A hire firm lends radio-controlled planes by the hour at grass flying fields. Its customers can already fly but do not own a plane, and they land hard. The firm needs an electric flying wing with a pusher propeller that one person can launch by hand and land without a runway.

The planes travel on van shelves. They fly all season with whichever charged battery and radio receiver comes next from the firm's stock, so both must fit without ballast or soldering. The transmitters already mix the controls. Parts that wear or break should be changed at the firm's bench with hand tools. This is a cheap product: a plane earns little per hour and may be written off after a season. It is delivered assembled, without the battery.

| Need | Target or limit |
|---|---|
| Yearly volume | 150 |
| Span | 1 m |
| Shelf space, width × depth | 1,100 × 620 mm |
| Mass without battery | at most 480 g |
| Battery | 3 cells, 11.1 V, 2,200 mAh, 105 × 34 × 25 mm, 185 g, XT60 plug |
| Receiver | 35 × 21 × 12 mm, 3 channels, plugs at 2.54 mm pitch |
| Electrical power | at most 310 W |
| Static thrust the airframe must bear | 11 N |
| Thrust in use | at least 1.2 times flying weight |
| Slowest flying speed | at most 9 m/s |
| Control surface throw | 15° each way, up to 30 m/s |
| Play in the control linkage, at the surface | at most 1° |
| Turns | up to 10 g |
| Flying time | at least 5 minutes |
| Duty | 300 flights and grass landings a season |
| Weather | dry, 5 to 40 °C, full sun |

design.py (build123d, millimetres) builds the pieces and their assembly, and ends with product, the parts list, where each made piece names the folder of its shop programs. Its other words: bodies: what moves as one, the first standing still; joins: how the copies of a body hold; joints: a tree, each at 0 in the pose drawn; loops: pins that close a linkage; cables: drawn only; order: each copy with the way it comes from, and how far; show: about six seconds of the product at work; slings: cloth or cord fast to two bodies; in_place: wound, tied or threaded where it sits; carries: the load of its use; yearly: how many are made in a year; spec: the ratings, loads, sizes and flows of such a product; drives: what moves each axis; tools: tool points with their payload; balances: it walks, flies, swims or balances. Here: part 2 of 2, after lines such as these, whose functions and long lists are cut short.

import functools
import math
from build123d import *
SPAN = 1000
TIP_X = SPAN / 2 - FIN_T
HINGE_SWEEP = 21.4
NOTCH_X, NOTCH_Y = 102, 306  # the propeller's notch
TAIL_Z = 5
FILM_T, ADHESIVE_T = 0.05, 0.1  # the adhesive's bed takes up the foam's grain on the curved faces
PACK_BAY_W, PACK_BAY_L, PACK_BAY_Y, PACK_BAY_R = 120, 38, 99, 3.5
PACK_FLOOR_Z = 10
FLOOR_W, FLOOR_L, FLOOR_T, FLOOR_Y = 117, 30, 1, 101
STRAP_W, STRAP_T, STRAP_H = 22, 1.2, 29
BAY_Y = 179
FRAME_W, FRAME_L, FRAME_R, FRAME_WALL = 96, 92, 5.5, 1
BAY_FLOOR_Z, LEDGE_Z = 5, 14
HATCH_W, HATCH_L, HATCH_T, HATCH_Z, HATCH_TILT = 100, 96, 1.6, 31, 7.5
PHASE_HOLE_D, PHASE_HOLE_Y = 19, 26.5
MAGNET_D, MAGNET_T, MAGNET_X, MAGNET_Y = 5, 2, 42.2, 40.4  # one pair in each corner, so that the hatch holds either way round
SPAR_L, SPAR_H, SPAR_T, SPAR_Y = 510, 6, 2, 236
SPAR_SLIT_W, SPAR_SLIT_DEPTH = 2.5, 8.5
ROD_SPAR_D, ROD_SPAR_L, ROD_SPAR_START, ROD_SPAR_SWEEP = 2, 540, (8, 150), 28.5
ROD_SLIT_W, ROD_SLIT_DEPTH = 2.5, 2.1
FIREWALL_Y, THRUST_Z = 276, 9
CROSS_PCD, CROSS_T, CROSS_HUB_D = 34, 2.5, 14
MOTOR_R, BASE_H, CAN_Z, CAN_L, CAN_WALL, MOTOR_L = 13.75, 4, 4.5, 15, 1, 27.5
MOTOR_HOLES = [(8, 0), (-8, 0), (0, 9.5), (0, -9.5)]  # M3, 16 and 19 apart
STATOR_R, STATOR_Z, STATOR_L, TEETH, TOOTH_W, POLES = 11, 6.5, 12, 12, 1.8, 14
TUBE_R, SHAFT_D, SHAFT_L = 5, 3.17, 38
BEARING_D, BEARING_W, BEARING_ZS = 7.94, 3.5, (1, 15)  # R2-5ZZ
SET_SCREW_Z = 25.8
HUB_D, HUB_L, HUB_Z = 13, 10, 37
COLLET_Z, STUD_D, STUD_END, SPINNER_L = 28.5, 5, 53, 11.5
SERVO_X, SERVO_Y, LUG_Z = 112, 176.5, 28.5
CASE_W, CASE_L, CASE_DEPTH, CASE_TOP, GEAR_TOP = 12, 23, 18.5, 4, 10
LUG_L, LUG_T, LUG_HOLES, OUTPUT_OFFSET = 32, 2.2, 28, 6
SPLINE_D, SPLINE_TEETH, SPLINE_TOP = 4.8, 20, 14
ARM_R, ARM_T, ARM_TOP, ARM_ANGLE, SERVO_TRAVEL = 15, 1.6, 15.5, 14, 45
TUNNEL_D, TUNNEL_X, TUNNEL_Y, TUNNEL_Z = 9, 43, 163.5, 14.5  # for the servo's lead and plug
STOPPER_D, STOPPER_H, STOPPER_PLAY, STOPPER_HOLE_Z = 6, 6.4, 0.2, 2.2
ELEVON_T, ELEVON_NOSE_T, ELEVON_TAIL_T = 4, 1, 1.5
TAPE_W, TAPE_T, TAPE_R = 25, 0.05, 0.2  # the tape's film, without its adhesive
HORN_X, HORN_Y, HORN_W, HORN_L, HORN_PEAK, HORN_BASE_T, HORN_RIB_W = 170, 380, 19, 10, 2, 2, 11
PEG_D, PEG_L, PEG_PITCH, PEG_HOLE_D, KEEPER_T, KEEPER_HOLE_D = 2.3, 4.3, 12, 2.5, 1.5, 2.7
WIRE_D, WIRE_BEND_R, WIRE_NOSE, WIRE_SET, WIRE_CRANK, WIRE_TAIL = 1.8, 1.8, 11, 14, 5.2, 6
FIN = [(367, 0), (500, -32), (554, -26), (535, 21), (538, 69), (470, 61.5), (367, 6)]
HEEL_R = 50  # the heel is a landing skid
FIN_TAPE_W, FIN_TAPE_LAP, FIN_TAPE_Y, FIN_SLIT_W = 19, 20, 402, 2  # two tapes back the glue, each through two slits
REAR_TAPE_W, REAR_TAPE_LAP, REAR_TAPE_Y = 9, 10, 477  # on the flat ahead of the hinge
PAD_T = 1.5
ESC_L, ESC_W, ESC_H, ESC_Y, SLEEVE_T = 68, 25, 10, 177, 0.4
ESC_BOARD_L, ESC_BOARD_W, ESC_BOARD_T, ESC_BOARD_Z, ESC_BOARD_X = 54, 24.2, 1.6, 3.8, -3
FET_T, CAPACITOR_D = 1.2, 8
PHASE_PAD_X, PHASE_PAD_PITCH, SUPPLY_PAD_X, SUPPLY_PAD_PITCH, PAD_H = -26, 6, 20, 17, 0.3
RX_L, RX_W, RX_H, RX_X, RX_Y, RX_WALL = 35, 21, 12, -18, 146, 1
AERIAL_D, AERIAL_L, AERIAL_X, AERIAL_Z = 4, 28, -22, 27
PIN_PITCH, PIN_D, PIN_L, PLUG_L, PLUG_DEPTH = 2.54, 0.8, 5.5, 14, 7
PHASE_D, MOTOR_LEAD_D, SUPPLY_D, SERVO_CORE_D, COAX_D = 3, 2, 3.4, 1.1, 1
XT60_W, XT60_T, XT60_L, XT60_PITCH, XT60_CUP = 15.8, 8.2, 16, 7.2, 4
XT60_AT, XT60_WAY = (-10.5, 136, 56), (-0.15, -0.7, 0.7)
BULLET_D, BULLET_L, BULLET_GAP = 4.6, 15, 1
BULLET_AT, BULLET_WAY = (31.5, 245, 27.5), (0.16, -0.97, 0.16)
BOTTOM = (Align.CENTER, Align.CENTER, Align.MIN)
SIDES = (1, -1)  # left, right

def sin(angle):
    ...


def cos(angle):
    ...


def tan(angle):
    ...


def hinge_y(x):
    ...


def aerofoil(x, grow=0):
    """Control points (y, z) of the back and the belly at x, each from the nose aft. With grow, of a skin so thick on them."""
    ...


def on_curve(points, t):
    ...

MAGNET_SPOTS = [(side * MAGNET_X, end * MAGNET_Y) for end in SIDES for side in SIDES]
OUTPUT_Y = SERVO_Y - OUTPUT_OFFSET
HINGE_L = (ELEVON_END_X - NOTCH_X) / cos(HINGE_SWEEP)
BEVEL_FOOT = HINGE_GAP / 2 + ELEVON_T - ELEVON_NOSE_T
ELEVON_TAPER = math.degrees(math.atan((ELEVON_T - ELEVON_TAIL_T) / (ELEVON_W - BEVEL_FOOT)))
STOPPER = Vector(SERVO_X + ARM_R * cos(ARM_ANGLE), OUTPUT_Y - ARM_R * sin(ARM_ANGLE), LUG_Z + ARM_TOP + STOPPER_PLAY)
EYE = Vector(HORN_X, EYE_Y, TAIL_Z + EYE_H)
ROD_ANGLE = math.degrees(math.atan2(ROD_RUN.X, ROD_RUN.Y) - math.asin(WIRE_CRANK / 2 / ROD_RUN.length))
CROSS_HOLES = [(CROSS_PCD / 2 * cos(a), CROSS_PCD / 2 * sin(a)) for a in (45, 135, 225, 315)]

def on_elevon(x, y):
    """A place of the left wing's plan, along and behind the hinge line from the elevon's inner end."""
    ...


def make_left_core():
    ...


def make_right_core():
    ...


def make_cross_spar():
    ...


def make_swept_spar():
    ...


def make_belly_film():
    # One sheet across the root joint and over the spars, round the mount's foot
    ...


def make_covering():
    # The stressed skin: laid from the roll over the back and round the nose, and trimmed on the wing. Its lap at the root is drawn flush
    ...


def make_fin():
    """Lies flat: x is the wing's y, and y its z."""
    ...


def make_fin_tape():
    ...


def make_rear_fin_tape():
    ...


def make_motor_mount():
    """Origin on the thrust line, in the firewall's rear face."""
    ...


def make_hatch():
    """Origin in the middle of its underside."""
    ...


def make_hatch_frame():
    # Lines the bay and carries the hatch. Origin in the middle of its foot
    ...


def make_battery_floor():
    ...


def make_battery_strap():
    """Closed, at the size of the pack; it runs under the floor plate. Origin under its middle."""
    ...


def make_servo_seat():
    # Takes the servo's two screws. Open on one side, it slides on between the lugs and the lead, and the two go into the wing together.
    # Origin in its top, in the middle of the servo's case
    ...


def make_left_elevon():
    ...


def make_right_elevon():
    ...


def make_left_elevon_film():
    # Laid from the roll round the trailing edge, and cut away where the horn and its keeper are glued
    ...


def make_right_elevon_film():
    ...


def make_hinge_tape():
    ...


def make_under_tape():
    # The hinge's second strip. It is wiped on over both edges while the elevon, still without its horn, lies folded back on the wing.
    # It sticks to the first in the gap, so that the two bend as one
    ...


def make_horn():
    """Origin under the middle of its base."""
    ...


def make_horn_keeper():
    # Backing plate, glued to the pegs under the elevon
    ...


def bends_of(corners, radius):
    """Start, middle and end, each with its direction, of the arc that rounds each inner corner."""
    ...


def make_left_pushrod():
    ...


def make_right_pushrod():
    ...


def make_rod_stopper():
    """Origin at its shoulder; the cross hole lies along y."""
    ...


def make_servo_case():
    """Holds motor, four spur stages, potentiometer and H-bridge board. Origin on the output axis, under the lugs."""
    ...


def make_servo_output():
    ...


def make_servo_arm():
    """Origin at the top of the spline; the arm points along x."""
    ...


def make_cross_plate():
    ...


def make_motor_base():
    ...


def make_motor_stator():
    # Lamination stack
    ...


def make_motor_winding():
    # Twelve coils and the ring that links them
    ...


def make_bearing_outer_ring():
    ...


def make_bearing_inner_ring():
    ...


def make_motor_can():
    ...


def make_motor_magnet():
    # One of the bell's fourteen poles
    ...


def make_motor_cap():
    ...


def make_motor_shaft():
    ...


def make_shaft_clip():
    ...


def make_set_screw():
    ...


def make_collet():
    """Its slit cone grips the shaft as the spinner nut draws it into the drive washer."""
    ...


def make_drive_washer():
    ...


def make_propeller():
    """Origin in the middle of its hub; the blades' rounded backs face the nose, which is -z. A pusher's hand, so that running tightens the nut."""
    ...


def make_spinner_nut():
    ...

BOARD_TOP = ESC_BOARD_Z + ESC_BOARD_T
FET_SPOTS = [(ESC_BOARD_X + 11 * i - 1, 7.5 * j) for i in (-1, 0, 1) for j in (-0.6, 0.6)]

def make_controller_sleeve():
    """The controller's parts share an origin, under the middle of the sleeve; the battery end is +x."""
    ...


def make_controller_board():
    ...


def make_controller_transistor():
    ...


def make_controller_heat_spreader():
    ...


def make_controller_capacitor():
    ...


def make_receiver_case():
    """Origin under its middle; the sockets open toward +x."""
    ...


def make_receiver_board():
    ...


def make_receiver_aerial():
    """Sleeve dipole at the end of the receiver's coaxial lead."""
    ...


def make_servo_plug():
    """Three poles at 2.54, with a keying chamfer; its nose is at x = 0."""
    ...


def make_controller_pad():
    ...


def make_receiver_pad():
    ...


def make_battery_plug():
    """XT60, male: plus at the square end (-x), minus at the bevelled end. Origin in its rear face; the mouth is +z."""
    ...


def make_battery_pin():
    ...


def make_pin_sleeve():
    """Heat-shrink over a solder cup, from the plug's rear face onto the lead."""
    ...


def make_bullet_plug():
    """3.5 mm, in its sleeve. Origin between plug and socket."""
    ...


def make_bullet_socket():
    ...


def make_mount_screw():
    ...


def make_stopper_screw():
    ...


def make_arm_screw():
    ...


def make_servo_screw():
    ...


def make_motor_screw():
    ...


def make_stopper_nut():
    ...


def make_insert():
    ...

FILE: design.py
def make_magnet():
    with BuildPart() as magnet:
        Cylinder(MAGNET_D / 2, MAGNET_T, align=BOTTOM)
    return magnet.part


# ---------------------------------------------------------------- places

HEEL_IN, HEEL_OUT = ((Vector(b) - Vector(a)).normalized() for a, b in (FIN[0:2], FIN[1:3]))
HEEL = Vector(FIN[1]) + (HEEL_OUT - HEEL_IN).normalized() * HEEL_R / cos(HEEL_IN.get_angle(HEEL_OUT) / 2)  # its centre (y, z)
KEEL = [Vector(on_curve(aerofoil(0, ADHESIVE_T + FILM_T)[1], k / 200)) - HEEL for k in range(201)]
REST_ANGLE = min(math.degrees(math.atan2(p.Y, -p.X) + math.asin(HEEL_R / p.length)) for p in KEEL)
WING = Pos(0, 0, HEEL_R - HEEL.X * sin(REST_ANGLE) - HEEL.Y * cos(REST_ANGLE)) * Rot(REST_ANGLE, 0, 0)
HATCH = WING * Pos(0, BAY_Y, HATCH_Z) * Rot(-HATCH_TILT, 0, 0)
FIREWALL = WING * Pos(0, FIREWALL_Y, THRUST_Z) * Rot(-90, 0, 0)
SHAFT = FIREWALL * Pos(0, 0, CROSS_T)
MOTOR = SHAFT * Rot(0, 0, 45)
ESC_Z = BAY_FLOOR_Z + PAD_T
ESC = WING * Pos(0, ESC_Y, ESC_Z)
RECEIVER = WING * Pos(RX_X, RX_Y, ESC_Z)
AERIAL_Y = BAY_Y - FRAME_L / 2 + FRAME_WALL + AERIAL_D / 2
PLUG_X, PLUG_Z = RX_X + RX_L / 2 - PLUG_DEPTH, ESC_Z + RX_H / 2
XT60 = Plane(XT60_AT, x_dir=Vector(0, 1, 0).cross(Vector(XT60_WAY)), z_dir=XT60_WAY)
BULLETS = Plane(BULLET_AT, x_dir=Vector(BULLET_WAY).cross(Vector(0, 0, 1)), z_dir=BULLET_WAY)
BULLET_SPOTS = [(2.9, 1.7), (0, -3.3), (-2.9, 1.7)]


def servo(side):
    return WING * Pos(side * SERVO_X, OUTPUT_Y, LUG_Z)


def arm(side):
    return servo(side) * Rot(0, 0, 90 - side * (90 + ARM_ANGLE))


def stopper(side):
    return WING * Pos(side * STOPPER.X, STOPPER.Y, STOPPER.Z) * Rot(0, 0, -side * ROD_ANGLE)


def hinge(side):
    return WING * Pos(side * NOTCH_X, hinge_y(NOTCH_X), TAIL_Z) * Rot(0, 0, side * HINGE_SWEEP)


def keeper(side):
    along, behind = on_elevon(HORN_X, HORN_Y)
    depth = ELEVON_T - (behind - BEVEL_FOOT) * tan(ELEVON_TAPER)
    return hinge(side) * Pos(side * along, behind, -depth) * Rot(ELEVON_TAPER, 0, 0) * Rot(0, 0, -side * HINGE_SWEEP) * Pos(0, 0, -KEEPER_T)


if __name__ == "__main__":
    fin, swept_spar, magnet, insert = make_fin(), make_swept_spar(), make_magnet(), make_insert()
    fin_tape, rear_fin_tape, pin_sleeve = make_fin_tape(), make_rear_fin_tape(), make_pin_sleeve()
    hinge_tape, under_tape, horn, horn_keeper = make_hinge_tape(), make_under_tape(), make_horn(), make_horn_keeper()
    servo_seat, servo_case, servo_output, servo_arm = make_servo_seat(), make_servo_case(), make_servo_output(), make_servo_arm()
    servo_screw, arm_screw, mount_screw, motor_screw = make_servo_screw(), make_arm_screw(), make_mount_screw(), make_motor_screw()
    rod_stopper, stopper_screw, stopper_nut = make_rod_stopper(), make_stopper_screw(), make_stopper_nut()
    outer_ring, inner_ring, motor_magnet = make_bearing_outer_ring(), make_bearing_inner_ring(), make_motor_magnet()
    transistor, servo_plug, battery_pin = make_controller_transistor(), make_servo_plug(), make_battery_pin()
    bullet_plug, bullet_socket = make_bullet_plug(), make_bullet_socket()
    assembly = Compound(children=[
        WING * make_left_core(),  # Left core-1
        WING * make_right_core(),  # Right core-1
        WING * Pos(0, SPAR_Y, SPAR_SLIT_DEPTH) * make_cross_spar(),  # Cross spar-1
        *[WING * Pos(side * ROD_SPAR_START[0], ROD_SPAR_START[1], ROD_SLIT_DEPTH - ROD_SPAR_D / 2) * Rot(0, 0, 90 - side * (90 - ROD_SPAR_SWEEP)) * swept_spar for side in SIDES],  # Swept spar
        WING * Pos(0, 0, -FILM_T) * make_belly_film(),  # Belly film-1
        WING * make_covering(),  # Covering-1
        *[WING * Plane.YZ.offset(x).location * fin for x in (TIP_X, -SPAN / 2)],  # Fin
        *[WING * Pos(side * TIP_X, FIN_TAPE_Y) * Rot(0, 0, -90 * side) * fin_tape for side in SIDES],  # Fin tape
        *[WING * Pos(side * TIP_X, REAR_TAPE_Y) * Rot(0, 0, -90 * side) * rear_fin_tape for side in SIDES],  # Rear fin tape
        WING * Pos(0, FIREWALL_Y, THRUST_Z) * make_motor_mount(),  # Motor mount-1
        *[FIREWALL * Pos(*spot) * insert for spot in CROSS_HOLES],  # Insert
        WING * Pos(0, BAY_Y, LEDGE_Z) * make_hatch_frame(),  # Hatch frame-1
        HATCH * make_hatch(),  # Hatch-1
        *[HATCH * Pos(*spot, -k * MAGNET_T) * magnet for k in (2, 1) for spot in MAGNET_SPOTS],  # Magnet
        WING * Pos(0, FLOOR_Y, PACK_FLOOR_Z) * make_battery_floor(),  # Battery floor-1
        WING * Pos(0, PACK_BAY_Y, PACK_FLOOR_Z - STRAP_T) * make_battery_strap(),  # Battery strap-1
        hinge(1) * make_left_elevon(),  # Left elevon-1
        hinge(-1) * make_right_elevon(),  # Right elevon-1
        hinge(1) * make_left_elevon_film(),  # Left elevon film-1
        hinge(-1) * make_right_elevon_film(),  # Right elevon film-1
        hinge(1) * Pos(HINGE_L / 2, 0, FILM_T) * hinge_tape,  # Hinge tape-1
        hinge(-1) * Pos(-HINGE_L / 2, 0, FILM_T + TAPE_T) * Rot(0, 180, 0) * hinge_tape,  # Hinge tape-2
        *[hinge(side) * Pos(side * HINGE_L / 2, 0) * under_tape for side in SIDES],  # Under tape
        *[WING * Pos(side * HORN_X, HORN_Y, TAIL_Z) * horn for side in SIDES],  # Horn
        *[keeper(side) * horn_keeper for side in SIDES],  # Horn keeper
        WING * Pos(STOPPER.X, STOPPER.Y, STOPPER.Z + STOPPER_HOLE_Z) * make_left_pushrod(),  # Left pushrod-1
        WING * Pos(-STOPPER.X, STOPPER.Y, STOPPER.Z + STOPPER_HOLE_Z) * make_right_pushrod(),  # Right pushrod-1
        *[stopper(side) * rod_stopper for side in SIDES],  # Rod stopper
        *[stopper(side) * Pos(0, 0, STOPPER_HOLE_Z + WIRE_D / 2 + 4) * stopper_screw for side in SIDES],  # Stopper screw
        *[stopper(side) * Pos(0, 0, -ARM_T - 2 * STOPPER_PLAY) * Rot(180, 0, 0) * stopper_nut for side in SIDES],  # Stopper nut
        *[WING * Pos(side * SERVO_X, SERVO_Y, LUG_Z) * Rot(0, 0, 90 - side * 90) * servo_seat for side in SIDES],  # Servo seat
        *[servo(side) * servo_case for side in SIDES],  # Servo case
        *[arm(side) * servo_output for side in SIDES],  # Servo output
        *[arm(side) * Pos(0, 0, SPLINE_TOP) * servo_arm for side in SIDES],  # Servo arm
        *[arm(side) * Pos(0, 0, ARM_TOP) * arm_screw for side in SIDES],  # Arm screw
        *[servo(side) * Pos(0, OUTPUT_OFFSET + end * LUG_HOLES / 2, LUG_T) * servo_screw for side in SIDES for end in SIDES],  # Servo screw
        MOTOR * make_cross_plate(),  # Cross plate-1
        *[SHAFT * Pos(*spot) * mount_screw for spot in CROSS_HOLES],  # Mount screw
        *[MOTOR * Pos(*spot, -CROSS_T) * Rot(180, 0, 0) * motor_screw for spot in MOTOR_HOLES],  # Motor screw
        MOTOR * make_motor_base(),  # Motor base-1
        MOTOR * make_motor_stator(),  # Motor stator-1
        MOTOR * make_motor_winding(),  # Motor winding-1
        *[MOTOR * Pos(0, 0, z) * outer_ring for z in BEARING_ZS],  # Bearing outer ring
        *[MOTOR * Pos(0, 0, z) * inner_ring for z in BEARING_ZS],  # Bearing inner ring
        MOTOR * make_motor_shaft(),  # Motor shaft-1
        MOTOR * Pos(0, 0, BEARING_ZS[0] - 0.6) * make_shaft_clip(),  # Shaft clip-1
        MOTOR * make_motor_cap(),  # Motor cap-1
        MOTOR * Pos(SHAFT_D / 2 + 3, 0, SET_SCREW_Z) * Rot(0, 90, 0) * make_set_screw(),  # Set screw-1
        MOTOR * Pos(0, 0, CAN_Z) * make_motor_can(),  # Motor can-1
        *[MOTOR * Rot(0, 0, k * 360 / POLES) * Pos(0, 0, STATOR_Z) * motor_magnet for k in range(POLES)],  # Motor magnet
        SHAFT * make_collet(),  # Collet-1
        SHAFT * make_drive_washer(),  # Drive washer-1
        SHAFT * Pos(0, 0, HUB_Z + HUB_L / 2) * make_propeller(),  # Propeller-1
        SHAFT * Pos(0, 0, HUB_Z + HUB_L) * make_spinner_nut(),  # Spinner nut-1
        ESC * Pos(0, 0, -PAD_T) * make_controller_pad(),  # Controller pad-1
        ESC * make_controller_sleeve(),  # Controller sleeve-1
        ESC * make_controller_board(),  # Controller board-1
        *[ESC * Pos(*spot, BOARD_TOP) * transistor for spot in FET_SPOTS],  # Controller transistor
        ESC * Pos(ESC_BOARD_X - 1, 0, BOARD_TOP + FET_T) * make_controller_heat_spreader(),  # Controller heat spreader-1
        ESC * Pos(ESC_BOARD_X + ESC_BOARD_L / 2, 0, SLEEVE_T + CAPACITOR_D / 2) * Rot(0, 90, 0) * make_controller_capacitor(),  # Controller capacitor-1
        RECEIVER * Pos(0, 0, -PAD_T) * make_receiver_pad(),  # Receiver pad-1
        RECEIVER * make_receiver_case(),  # Receiver case-1
        RECEIVER * Pos(-PLUG_DEPTH / 2 - 0.5, 0, RX_WALL) * make_receiver_board(),  # Receiver board-1
        WING * Pos(AERIAL_X, AERIAL_Y, AERIAL_Z) * Rot(0, 90, 0) * make_receiver_aerial(),  # Receiver aerial-1
        *[WING * Pos(PLUG_X, RX_Y + k * PIN_PITCH, PLUG_Z) * servo_plug for k in (-1, 0, 1)],  # Servo plug
        WING * XT60.location * make_battery_plug(),  # Battery plug-1
        *[WING * XT60.location * Pos(side * XT60_PITCH / 2, 0) * battery_pin for side in SIDES],  # Battery pin
        WING * XT60.location * Pos(XT60_PITCH / 2, 0) * pin_sleeve,  # Minus sleeve-1
        WING * XT60.location * Pos(-XT60_PITCH / 2, 0) * pin_sleeve,  # Plus sleeve-1
        *[WING * BULLETS.location * Pos(*spot) * bullet_plug for spot in BULLET_SPOTS],  # Bullet plug
        *[WING * BULLETS.location * Pos(*spot) * bullet_socket for spot in BULLET_SPOTS],  # Bullet socket
    ])


# ---------------------------------------------------------------- product


def at(frame, *point):
    return list((frame * Pos(*point)).position)


def way(frame, *direction):
    return list(((frame * Pos(*direction)).position - frame.position).normalized())


def copies(name, count):
    return [f"{name}-{k + 1}" for k in range(count)]


def thread(male, d, pitch, start, end):
    return {"male": male, "d": d, "pitch": pitch, "from": list(start), "to": list(end)}


def cable(d, finish, *corners):
    """A lead along these corners of the wing's frame, bent to a little over three diameters."""
    given = [Vector(corner) for corner in corners]
    corners = [given[0], *(b for a, b, c in zip(given, given[1:], given[2:]) if (b - a).get_angle(c - b) > 3), given[-1]]
    points = [(corners[0], corners[1] - corners[0]), *(point for bend in bends_of(corners, 3.15 * d) for point in bend), (corners[-1], corners[-1] - corners[-2])]
    return {"d": d, "finish": finish, "through": [["wing", at(WING, *p), way(WING, *direction)] for p, direction in points]}


def bullet(k, along):
    return BULLETS.from_local_coords((*BULLET_SPOTS[k], along))


def battery_pin_at(side, along):
    return XT60.from_local_coords((side * XT60_PITCH / 2, 0, along))


BULLET_END = BULLET_L + BULLET_GAP / 2
PHASE_Z, SUPPLY_Z = (ESC_Z + BOARD_TOP + PAD_H + d / 2 for d in (PHASE_D, SUPPLY_D))
PLUG_END = PLUG_X + PLUG_L
SERVO_LEAD_Y = SERVO_Y - CASE_L / 2
THROTTLE_Z = ESC_Z + ESC_BOARD_Z - SERVO_CORE_D / 2


def phase_lead(k):
    """From the controller's pad, round the bay, up through the round hole and over the hatch to its bullet."""
    step = k - 1
    pad_y, hole_y, turn_x = ESC_Y + step * PHASE_PAD_PITCH, BAY_Y + PHASE_HOLE_Y - 3.2 * step, -41.2 + 3.2 * step
    over = 32.8 + 0.4 * step
    return cable(PHASE_D, "#2f7bf0 plastic", (PHASE_PAD_X, pad_y, PHASE_Z), (turn_x, pad_y, PHASE_Z), (turn_x, hole_y, PHASE_Z), (-14, hole_y, PHASE_Z), (3, hole_y - 1, over), (22 + 1.5 * step, hole_y + 0.5, over), bullet(k, BULLET_END + 11 + 1.3 * step), bullet(k, BULLET_END))


def motor_lead(k, finish):
    """From the motor's base, over the firewall, to its bullet."""
    step = k - 1
    out = Vector(sin(12 + 9 * step), 0, cos(12 + 9 * step))
    start = Vector(0, FIREWALL_Y + CROSS_T + 2.6, THRUST_Z) + out * (MOTOR_R - 0.3)
    return cable(MOTOR_LEAD_D, finish, start, start + (out + Vector(0.5, 0, 0)).normalized() * 9, bullet(k, -BULLET_END - 10 - 1.5 * step) + Vector(0, 0, 2.5 * abs(step)), bullet(k, -BULLET_END))


def servo_lead(channel, *corners, flat=0):
    """Return, 5 V and pulse side by side, to a plug on the receiver. They stand on edge, except at the first flat corners."""
    y = RX_Y + channel * PIN_PITCH
    return [
        cable(SERVO_CORE_D, finish, *(Vector(p) + (Vector(0, k) if i < flat else Vector(0, 0, k)) * (SERVO_CORE_D + 0.1) for i, p in enumerate(corners)), (PLUG_END + 4, y, PLUG_Z + k * PIN_PITCH), (PLUG_END, y, PLUG_Z + k * PIN_PITCH))
        for k, finish in ((-1, "#5a3018 rubber"), (0, "#c02020 rubber"), (1, "#e8902a rubber"))
    ]


UP, DOWN, AFT, FORE = way(WING, 0, 0, 1), way(WING, 0, 0, -1), way(WING, 0, 1, 0), way(WING, 0, -1, 0)
MOTOR_UNIT = "brushless outrunner motor 2212, 2200 rpm/V, 11.1 V 28 A"
SERVO_UNIT = "micro servo 9 g class, metal gears, 5 V 0.7 A, 0.2 N m"
ESC_UNIT = "brushless speed controller 40 A, 11.1 V, with 5 V 3 A regulator and programmable output limit"
RECEIVER_UNIT = "radio receiver 2.4 GHz, 3 channels, 5 V"
ADAPTER_UNIT = "collet propeller adapter 3.17 to M5"
XT60_UNIT = "XT60 battery plug 60 A"
BULLET_UNIT = "3.5 mm bullet connector 40 A, sleeved"
WHITE = "#f2f2ee plastic"  # for all that lies on the foam in the sun
FILM = {"material": "PET", "finish": WHITE, "flexible": True}
FILM_ROLL, TAPE_ROLL = "self-adhesive covering film 0.05, from the roll", "adhesive tape 0.05, from the roll"
SHRINK = {"bought": "heat-shrink tube 6.4, 2 to 1, 12 long", "material": "polyolefin", "grams": 0.1}
GOLD = "#c9923a paint"
BLACK = "#17171a plastic"
MOTOR_FIXED = ["Motor base-1", "Motor stator-1", "Motor winding-1", *copies("Bearing outer ring", 2)]
MOTOR_TURNING = ["Motor shaft-1", "Shaft clip-1", "Motor cap-1", "Set screw-1", "Motor can-1", *copies("Motor magnet", POLES), *copies("Bearing inner ring", 2)]
CONTROLLER = ["Controller sleeve-1", "Controller board-1", *copies("Controller transistor", 6), "Controller heat spreader-1", "Controller capacitor-1"]
HANDS = [(1, 1, "Left", "left"), (2, -1, "Right", "right")]  # copy number, side, and its name


def linkage_joints(n, side, hand, name):
    return [
        {"name": f"{name} servo", "type": "hinge", "on": "wing", "moves": f"{name} arm", "at": at(servo(side), 0, 0, GEAR_TOP), "axis": way(WING, 0, 0, -side), "range": [-SERVO_TRAVEL, SERVO_TRAVEL]},
        # The stopper is a pin that swivels in the arm and rocks in its play
        {"name": f"{name} stopper", "type": "ball", "on": f"{name} arm", "moves": f"{name} rod", "at": at(stopper(side), 0, 0, -STOPPER_PLAY - ARM_T / 2), "axis": UP, "range": {"tilt": [-3, 3], "lean": [-5, 5], "turn": [-50, 50]}},
        {"name": f"{name} elevon", "type": "hinge", "on": "wing", "moves": f"{name} elevon", "at": at(hinge(side), side * HINGE_L / 2, 0, FILM_T + TAPE_T / 2), "axis": way(hinge(side), 1, 0, 0), "range": [-27, 25], "flexes": f"Hinge tape-{n}"},
    ]


def linkage_joins(n, side, hand, name):
    core, elevon, film = f"{hand} core-1", f"{hand} elevon-1", f"{hand} elevon film-1"
    glued = [(piece, core) for piece in ("Cross spar-1", f"Swept spar-{n}", "Motor mount-1", "Hatch frame-1", "Battery floor-1", f"Servo seat-{n}", "Belly film-1", "Covering-1", f"Fin-{n}", "Controller pad-1")]
    glued += [(f"Hinge tape-{n}", part) for part in ("Covering-1", film, f"Under tape-{n}", f"Rear fin tape-{n}")]
    glued += [(f"Under tape-{n}", part) for part in ("Belly film-1", core, elevon, f"Rear fin tape-{n}")]
    glued += [(f"Fin tape-{n}", part) for part in ("Belly film-1", "Covering-1")]
    glued += [(film, elevon), (f"Horn-{n}", elevon), (f"Horn keeper-{n}", elevon), (f"Horn keeper-{n}", f"Horn-{n}")]
    return [[*pair, "glue"] for pair in glued]


def linkage_steps(n, side, hand, name):
    return [
        # The elevon goes on by its top tape, flush with the notch's wall and against a 2 mm spacer
        {"group": f"{name} elevon set", "steps": [
            {"put": [f"{hand} elevon-1"]},
            {"put": [f"{hand} elevon film-1"], "from": way(hinge(side), 0, 1, 0), "travel": 40},
            {"put": [f"Hinge tape-{n}"], "from": UP, "travel": 10}]},
        {"put": [f"@{name} elevon set"], "from": UP, "travel": 15},
        {"put": [f"Under tape-{n}"], "from": DOWN, "travel": 15},
        # The servo's plug goes through the tunnel while the pocket is still empty
        {"group": f"{name} servo set", "steps": [
            {"put": [f"Servo case-{n}", f"Servo output-{n}"]},
            {"put": [f"Servo seat-{n}"], "from": [side, 0, 0], "travel": 20},
            {"put": [f"Servo screw-{2 * n - 1}", f"Servo screw-{2 * n}"], "from": UP, "travel": 20}]},
        {"put": [f"@{name} servo set"], "from": UP, "travel": 30},
        {"group": f"{name} arm set", "steps": [
            {"put": [f"Servo arm-{n}"]},
            {"put": [f"Rod stopper-{n}"], "from": UP, "travel": 10},
            {"put": [f"Stopper nut-{n}"], "from": DOWN, "travel": 10}]},
        {"group": f"{name} rod set", "steps": [
            {"put": [f"{hand} pushrod-1"]},
            {"put": [f"Horn-{n}"], "along": f"{hand} pushrod-1"},
            {"put": [f"@{name} arm set"], "from": way(stopper(side), 0, -1, 0), "travel": 20}]},
        {"put": [f"@{name} rod set"], "from": UP, "travel": 15},
        {"put": [f"Horn keeper-{n}"], "from": DOWN, "travel": 10},
        {"put": [f"Arm screw-{n}"], "from": UP, "travel": 12},
        {"put": [f"Stopper screw-{n}"], "from": UP, "travel": 10},
    ]


product = {
    "name": "Flying wing, 1 m span, electric pusher",
    "yearly": 150,
    "pieces": {
        "Left core": {"folder": "left_core", "material": "foam", "finish": "#d9d9d6 plastic"},
        "Right core": {"folder": "right_core", "material": "foam", "finish": "#d9d9d6 plastic"},
        "Left elevon": {"folder": "left_elevon", "material": "cedar", "finish": "cedar"},
        "Right elevon": {"folder": "right_elevon", "material": "cedar", "finish": "cedar"},
        "Belly film": {"folder": "belly_film", **FILM},
        "Fin": {"folder": "fin", "material": "PP", "finish": WHITE},
        "Motor mount": {"folder": "motor_mount", "material": "ABS", "finish": WHITE},
        "Hatch": {"folder": "hatch", "material": "ABS", "finish": WHITE},
        "Hatch frame": {"folder": "hatch_frame", "material": "ABS", "finish": WHITE},
        "Battery floor": {"folder": "battery_floor", "material": "ABS", "finish": WHITE},
        "Servo seat": {"folder": "servo_seat", "material": "ABS", "finish": WHITE},
        "Horn": {"folder": "horn", "material": "PA12", "finish": "#c4c0c2 plastic"},
        "Horn keeper": {"folder": "horn_keeper", "material": "PA12", "finish": "#c4c0c2 plastic"},
        "Left pushrod": {"folder": "left_pushrod", "material": "stainless steel 304", "finish": "stainless steel"},
        "Right pushrod": {"folder": "right_pushrod", "material": "stainless steel 304", "finish": "stainless steel"},
        # No machine shapes these: they are laid on as they come off the roll, and trimmed with a knife
        "Covering": {"bought": FILM_ROLL, **FILM, "grams": 15},
        "Left elevon film": {"bought": FILM_ROLL, **FILM, "grams": 1.9},
        "Right elevon film": {"bought": FILM_ROLL, **FILM, "grams": 1.9},
        "Hinge tape": {"bought": f"{TAPE_ROLL}, 25 wide", **FILM, "grams": 0.7},
        "Under tape": {"bought": f"{TAPE_ROLL}, 25 wide", **FILM, "grams": 0.7},
        "Fin tape": {"bought": f"{TAPE_ROLL}, 19 wide", **FILM, "grams": 0.1},
        "Rear fin tape": {"bought": f"{TAPE_ROLL}, 9 wide", **FILM, "grams": 0.02},
        "Cross spar": {"bought": "pultruded carbon strip 6 x 2 x 510", "material": "carbon fibre", "finish": BLACK, "grams": 9.5},
        "Swept spar": {"bought": "pultruded glass fibre rod 2 x 540", "material": "glass fibre", "finish": "#d8d6c4 plastic", "grams": 3.3},
        "Battery strap": {"bought": "hook-and-loop strap 22 x 160", "material": "fabric", "finish": "#0d0d0c rubber", "grams": 2},
        "Controller pad": {"bought": "self-adhesive hook-and-loop pad 50 x 20", "material": "fabric", "finish": "black rubber", "grams": 0.8},
        "Receiver pad": {"bought": "self-adhesive hook-and-loop pad 30 x 20", "material": "fabric", "finish": "black rubber", "grams": 0.5},
        "Servo case": {"bought": SERVO_UNIT, "material": "ABS", "finish": "#242228 plastic", "grams": 11.5},
        "Servo output": {"bought": SERVO_UNIT, "material": "brass C360", "finish": "brass", "grams": 1, "threads": [thread(False, 2.5, 0.45, (0, 0, SPLINE_TOP), (0, 0, SPLINE_TOP - 5))]},
        "Servo arm": {"bought": "single servo arm, 20-tooth spline", "material": "PA6", "finish": BLACK, "grams": 0.3},
        "Rod stopper": {"bought": "pushrod linkage stopper 6 x M2", "material": "brass C360", "finish": "chrome", "grams": 1.1, "threads": [thread(False, 3, 0.5, (0, 0, STOPPER_H), (0, 0, STOPPER_HOLE_Z)), thread(True, 2, 0.4, (0, 0, -ARM_T), (0, 0, -ARM_T - 2 * STOPPER_PLAY - 2.8))]},
        "Motor base": {"bought": MOTOR_UNIT, "material": "aluminium 6061-T6", "finish": GOLD, "grams": 6, "threads": [thread(False, 3, 0.5, (*spot, 0), (*spot, BASE_H)) for spot in MOTOR_HOLES]},
        "Motor stator": {"bought": MOTOR_UNIT, "material": "electrical steel M270-35A", "finish": "steel", "grams": 13},
        "Motor winding": {"bought": MOTOR_UNIT, "material": "copper", "finish": "copper", "grams": 8},
        "Bearing outer ring": {"bought": MOTOR_UNIT, "material": "bearing steel 100Cr6", "finish": "steel", "grams": 0.6},
        "Bearing inner ring": {"bought": MOTOR_UNIT, "material": "bearing steel 100Cr6", "finish": "steel", "grams": 0.3},
        "Motor shaft": {"bought": MOTOR_UNIT, "material": "stainless steel 420", "finish": "steel", "grams": 2.3},
        "Shaft clip": {"bought": MOTOR_UNIT, "material": "spring steel", "finish": "blackened steel", "grams": 0.1},
        "Set screw": {"bought": MOTOR_UNIT, "material": "bolt steel 23MnB4", "finish": "blackened steel", "grams": 0.1},
        "Motor cap": {"bought": MOTOR_UNIT, "material": "aluminium 6061-T6", "finish": GOLD, "grams": 3.2},
        "Motor can": {"bought": MOTOR_UNIT, "material": "mild steel S235", "finish": "chrome", "grams": 9.8},
        "Motor magnet": {"bought": MOTOR_UNIT, "material": "neodymium", "finish": "steel", "grams": 0.55},
        "Cross plate": {"bought": "cross mount for 2212 motors, 16 x 19 to PCD 34", "material": "aluminium 6061-T6", "finish": "blackened steel", "grams": 3},
        "Collet": {"bought": ADAPTER_UNIT, "material": "aluminium 6061-T6", "finish": "aluminium", "grams": 1.2, "threads": [thread(True, STUD_D, 0.8, (0, 0, HUB_Z + HUB_L - 3), (0, 0, STUD_END))]},
        "Drive washer": {"bought": ADAPTER_UNIT, "material": "aluminium 6061-T6", "finish": "aluminium", "grams": 1.1},
        "Spinner nut": {"bought": "M5 spinner nut", "material": "aluminium 6061-T6", "finish": "aluminium", "grams": 1.7, "threads": [thread(False, STUD_D, 0.8, (0, 0, 0), (0, 0, 6.8))]},
        "Propeller": {"bought": "pusher propeller 7 x 3 inch, two blades", "material": "PA6-GF30", "finish": "#101010 plastic", "grams": 8},
        "Controller sleeve": {"bought": ESC_UNIT, "material": "PVC", "finish": "#8e1a20 plastic", "grams": 2},
        "Controller board": {"bought": ESC_UNIT, "material": "FR4", "finish": "green plastic", "grams": 26},  # with its leads
        "Controller transistor": {"bought": ESC_UNIT, "material": "bakelite", "finish": BLACK, "grams": 0.1},
        "Controller heat spreader": {"bought": ESC_UNIT, "material": "aluminium 6063-T6", "finish": "aluminium", "grams": 3.5},
        "Controller capacitor": {"bought": ESC_UNIT, "material": "aluminium 1050-H14", "finish": "#1c2a55 plastic", "grams": 1.2},
        "Receiver case": {"bought": RECEIVER_UNIT, "material": "ABS", "finish": "#3a3a3e plastic", "grams": 4},
        "Receiver board": {"bought": RECEIVER_UNIT, "material": "FR4", "finish": "green plastic", "grams": 3},
        "Receiver aerial": {"bought": "sleeve dipole aerial 2.4 GHz", "material": "brass C260", "finish": "brass", "grams": 0.8},
        "Servo plug": {"bought": "three-pole servo plug, 2.54 pitch, 3 A", "material": "PA6", "finish": BLACK, "grams": 0.4},
        "Battery plug": {"bought": XT60_UNIT, "material": "PA6", "finish": "#f0a030 plastic", "grams": 1.4},
        "Battery pin": {"bought": XT60_UNIT, "material": "brass C360", "finish": "brass", "grams": 1.1},
        "Plus sleeve": {**SHRINK, "finish": "#6e1c22 rubber"},
        "Minus sleeve": {**SHRINK, "finish": "black rubber"},
        "Bullet plug": {"bought": BULLET_UNIT, "material": "brass C360", "finish": "black rubber", "grams": 0.7},
        "Bullet socket": {"bought": BULLET_UNIT, "material": "brass C360", "finish": "black rubber", "grams": 0.7},
        "Insert": {"bought": "INSERT M3x4"},
        "Magnet": {"bought": "MAGNET 5x2"},
        # The motor and stopper screws go in with thread locker. The mount screws have a nylon patch, since locker cracks ABS
        "Mount screw": {"bought": "ISO7045 M3x6"},
        "Motor screw": {"bought": "ISO10642 M3x6"},
        "Servo screw": {"bought": "TAPPING 2.2x9.5"},
        "Arm screw": {"bought": "ISO7045 M2.5x5"},
        "Stopper screw": {"bought": "ISO7045 M3x4"},
        "Stopper nut": {"bought": "ISO10511 M2"},
    },
    "bodies": {
        "wing": ["Left core-1", "Right core-1"],
        "rotor": [*MOTOR_TURNING, "Collet-1", "Drive washer-1", "Propeller-1", "Spinner nut-1"],
        **{f"{name} arm": [f"Servo output-{n}", f"Servo arm-{n}", f"Arm screw-{n}"] for n, side, hand, name in HANDS},
        **{f"{name} rod": [f"{hand} pushrod-1", f"Rod stopper-{n}", f"Stopper screw-{n}", f"Stopper nut-{n}"] for n, side, hand, name in HANDS},
        **{f"{name} elevon": [f"{hand} elevon-1", f"{hand} elevon film-1", f"Horn-{n}", f"Horn keeper-{n}"] for n, side, hand, name in HANDS},
    },
    # Glue on foam is epoxy or polyurethane, without solvent. Motor mount, fins and servo seats take a polyolefin hot melt, which holds on PP
    # and peels with alcohol for a change. Films and tapes stick by themselves.
    "joins": [
        ["Left core-1", "Right core-1", "glue"],
        ["Covering-1", "Belly film-1", "glue"],
        *(join for hand in HANDS for join in linkage_joins(*hand)),
        *([insert, "Motor mount-1", "press"] for insert in copies("Insert", 4)),  # knurled, and melted in
        *([f"Magnet-{k}", "Hatch frame-1" if k < 5 else "Hatch-1", "glue"] for k in range(1, 9)),
        *([f"Magnet-{k}", f"Magnet-{k + 4}", "magnet"] for k in range(1, 5)),
        ["Battery strap-1", "Battery floor-1", "tie"],  # looped round it, and free to be drawn out
        # Each pad is a hook half and a loop half, which pull apart to change the unit
        ["Controller sleeve-1", "Controller pad-1", "glue"],
        ["Receiver pad-1", "Right core-1", "glue"],
        ["Receiver case-1", "Receiver pad-1", "glue"],
        ["Receiver aerial-1", "Hatch frame-1", "glue"],  # a strip of tape
        *([plug, "Receiver case-1", "press"] for plug in copies("Servo plug", 3)),  # sprung contacts grip the pins
        *([f"{pole} sleeve-1", f"Battery pin-{k}", "press"] for k, pole in ((1, "Minus"), (2, "Plus"))),  # shrunk on
        ["Collet-1", "Motor shaft-1", "clamp"],  # closed by its cone, as the spinner nut is tightened
    ],
    "joints": [
        {"name": "propeller", "type": "hinge", "on": "wing", "moves": "rotor", "at": at(SHAFT, 0, 0, STATOR_Z + STATOR_L / 2), "axis": AFT},
        *(joint for hand in HANDS for joint in linkage_joints(*hand)),
    ],
    # The rod's Z-bend turns and rocks in the horn's rounded eye
    "loops": [{"between": [f"{name} rod", f"{name} elevon"], "type": "ball", "at": at(WING, side * EYE.X, EYE.Y, EYE.Z), "axis": way(WING, 1, 0, 0)} for n, side, hand, name in HANDS],
    # The lower tape is the hinge's second layer and bends with the upper one; it is no stop
    "slings": [[f"Under tape-{n}", "wing", f"{name} elevon"] for n, side, hand, name in HANDS],
    "drives": [
        {"joint": "propeller", "by": ["Motor stator-1", "Motor can-1"], "rated": 0.09, "peak": 0.115, "speed": 114000},
        *({"joint": f"{name} servo", "by": [f"Servo case-{n}", f"Servo output-{n}"], "rated": 0.1, "peak": 0.2, "speed": 600} for n, side, hand, name in HANDS),
    ],
    "tools": [{"on": "Battery floor-1", "at": at(WING, 0, PACK_BAY_Y, PACK_FLOOR_Z + FLOOR_T + 12.5), "payload_kg": 0.185}],  # the owner's pack
    "carries": [{"on": ["Battery floor-1"], "newtons": 18}],  # the pack in a 10 g turn
    "balances": True,  # it flies

    # 11.1 V rail: the owner's three-cell 2,200 mAh pack, rated for the motor's peak of 28 A, through the XT60 plug (60 A), which is the isolator,
    #   and the red and black 14 AWG leads to the controller (40 A). There is no fuse, as is usual on such models.
    # Motor: the controller's three-phase bridge, through the three blue 16 AWG leads, the bullets and the motor's own leads.
    #   It has no brake or encoder: the controller senses back-EMF, and cuts the motor on signal loss, when hot, or at 3.2 V a cell.
    #   The controller's output limit is set to 80%. Standing at full throttle on a fresh 12.6 V pack, the propeller then takes the motor's
    #   rated 0.09 N m (22 A, 16,800 rpm, 8.6 N), and less at 11.1 V (20 A) and in flight. Leads, plugs and mount bear the unlimited peak.
    # 5 V rail: the controller's regulator, 3 A, through its three-core throttle lead to the receiver (0.05 A).
    # Servos: 0.7 A each at stall; supply, return and pulse through one flat three-core lead each, from the receiver.
    #   Each has its H-bridge and its potentiometer inside.
    "cables": [
        *(phase_lead(k) for k in range(3)),
        *(motor_lead(k, finish) for k, finish in enumerate(("#b02a20 rubber", "#d9822b rubber", "black rubber"))),
        cable(SUPPLY_D, "#a8202a rubber", (SUPPLY_PAD_X, ESC_Y + SUPPLY_PAD_PITCH / 2, SUPPLY_Z), (44.5, ESC_Y + SUPPLY_PAD_PITCH / 2, SUPPLY_Z), (44.5, 162, 24), (-9, 160, 24), battery_pin_at(-1, -20), battery_pin_at(-1, -XT60_CUP)),
        cable(SUPPLY_D, "black rubber", (SUPPLY_PAD_X, ESC_Y - SUPPLY_PAD_PITCH / 2, SUPPLY_Z), (41, ESC_Y - SUPPLY_PAD_PITCH / 2, SUPPLY_Z), (41, 143, 20), (-2, 156.5, 21), battery_pin_at(1, -20), battery_pin_at(1, -XT60_CUP)),
        *servo_lead(-1, (SERVO_X, SERVO_LEAD_Y, TUNNEL_Z), (SERVO_X, TUNNEL_Y - 3, TUNNEL_Z), (46.5, TUNNEL_Y - 0.5, 13), (40, TUNNEL_Y - 3, 9.5), (36, RX_Y - PIN_PITCH, 9.5)),
        *servo_lead(1, (-SERVO_X, SERVO_LEAD_Y, TUNNEL_Z), (-SERVO_X, TUNNEL_Y - 3, TUNNEL_Z), (20, TUNNEL_Y - 3, PLUG_Z), (20, RX_Y + PIN_PITCH, PLUG_Z)),
        *servo_lead(0, (SUPPLY_PAD_X + 3, ESC_Y - 7.5, THROTTLE_Z), (36, ESC_Y - 7.5, THROTTLE_Z - 0.5), (28, RX_Y, 11), flat=1),
        cable(COAX_D, "grey rubber", (RX_X - 12, RX_Y + 3, ESC_Z + RX_H), (RX_X - 12, RX_Y + 3, AERIAL_Z), (RX_X - 12, AERIAL_Y, AERIAL_Z), (AERIAL_X, AERIAL_Y, AERIAL_Z)),
    ],
    "order": [
        {"put": ["Left core-1"]},
        {"put": ["Right core-1"], "from": [-1, 0, 0], "travel": 30},
        {"put": ["Cross spar-1"], "from": DOWN, "travel": 20},
        {"put": copies("Swept spar", 2), "from": DOWN, "travel": 15},
        {"group": "mount set", "steps": [{"put": ["Motor mount-1"]}, {"put": copies("Insert", 4), "from": AFT, "travel": 10}]},
        {"put": ["@mount set"], "from": DOWN, "travel": 35},
        {"put": ["Belly film-1"], "from": DOWN, "travel": 15},
        {"put": ["Covering-1"], "in_place": "wound"},  # wrapped round the nose
        {"put": ["Hatch frame-1"], "from": UP, "travel": 30},
        {"put": copies("Magnet", 4), "from": way(HATCH, 0, 0, 1), "travel": 10},
        {"group": "floor set", "steps": [{"put": ["Battery floor-1"]}, {"put": ["Battery strap-1"], "from": [1, 0, 0], "travel": 80}]},
        {"put": ["@floor set"], "from": UP, "travel": 35},
        *(step for hand in HANDS for step in linkage_steps(*hand)),
        {"group": "motor set", "steps": [
            {"put": [*MOTOR_FIXED, *MOTOR_TURNING]},
            {"put": ["Cross plate-1"], "from": FORE, "travel": 10},
            {"put": copies("Motor screw", 4), "from": FORE, "travel": 12}]},
        {"put": ["@motor set"], "from": AFT, "travel": 40},
        {"put": copies("Mount screw", 4), "from": AFT, "travel": 40},
        {"put": ["Controller pad-1", "Receiver pad-1"], "from": UP, "travel": 40},
        {"put": CONTROLLER, "from": UP, "travel": 40},
        {"put": ["Receiver case-1", "Receiver board-1"], "from": UP, "travel": 40},
        {"put": ["Receiver aerial-1"], "from": UP, "travel": 20},
        *({"put": [plug], "path": [[10, 0, 0], [35 * u for u in UP]]} for plug in copies("Servo plug", 3)),
        {"group": "hatch set", "steps": [{"put": ["Hatch-1"]}, {"put": copies("Magnet", 8)[4:], "from": way(HATCH, 0, 0, -1), "travel": 8}]},
        {"put": ["@hatch set"], "from": way(HATCH, 0, 0, 1), "travel": 15},
        {"group": "plug set", "steps": [
            {"put": ["Battery plug-1", *copies("Battery pin", 2)]},
            {"put": ["Plus sleeve-1", "Minus sleeve-1"], "from": way(WING * XT60.location, 0, 0, -1), "travel": 6}]},
        {"put": ["@plug set"], "from": UP, "travel": 15},
        *({"put": [f"Bullet plug-{k}", f"Bullet socket-{k}"], "from": UP, "travel": 15} for k in (1, 3, 2)),
        {"put": ["Fin-1"], "from": [1, 0, 0], "travel": 15},
        {"put": ["Fin-2"], "from": [-1, 0, 0], "travel": 15},
        {"put": [*copies("Fin tape", 2), *copies("Rear fin tape", 2)], "in_place": "threaded"},
        {"put": ["Collet-1", "Drive washer-1"], "from": AFT, "travel": 20},
        {"put": ["Propeller-1"], "from": AFT, "travel": 25},
        {"put": ["Spinner nut-1"], "from": AFT, "travel": 15},
    ],
    "show": [
        {"move": {"propeller": 720}, "seconds": 1, "steady": True},
        {"move": {"propeller": 1800, "left servo": 35, "right servo": 35}, "seconds": 1, "steady": True},
        {"move": {"propeller": 2880, "left servo": -35, "right servo": -35}, "seconds": 1, "steady": True},
        {"move": {"propeller": 3960, "left servo": 35, "right servo": -35}, "seconds": 1, "steady": True},
        {"move": {"propeller": 5040, "left servo": -35, "right servo": 35}, "seconds": 1, "steady": True},
        {"move": {"propeller": 6120, "left servo": 0, "right servo": 0}, "seconds": 1, "steady": True},
    ],
    "spec": {
        "size": [SPAN, 555, None],
        "grams": 418,
        "volts": 11.1,
        "watts": 310,
        "loads": [{"on": "Propeller-1", "newtons": 11, "way": FORE, "at": at(SHAFT, 0, 0, HUB_Z)}],  # static thrust
        "work": [{"drive": f"{name} servo", "by": "motor", "out": f"{name} elevon", "travel": 30, "newtons": 150, "rated": 100} for n, side, hand, name in HANDS],  # air and hinge at full throw, 30 m/s
    },
}
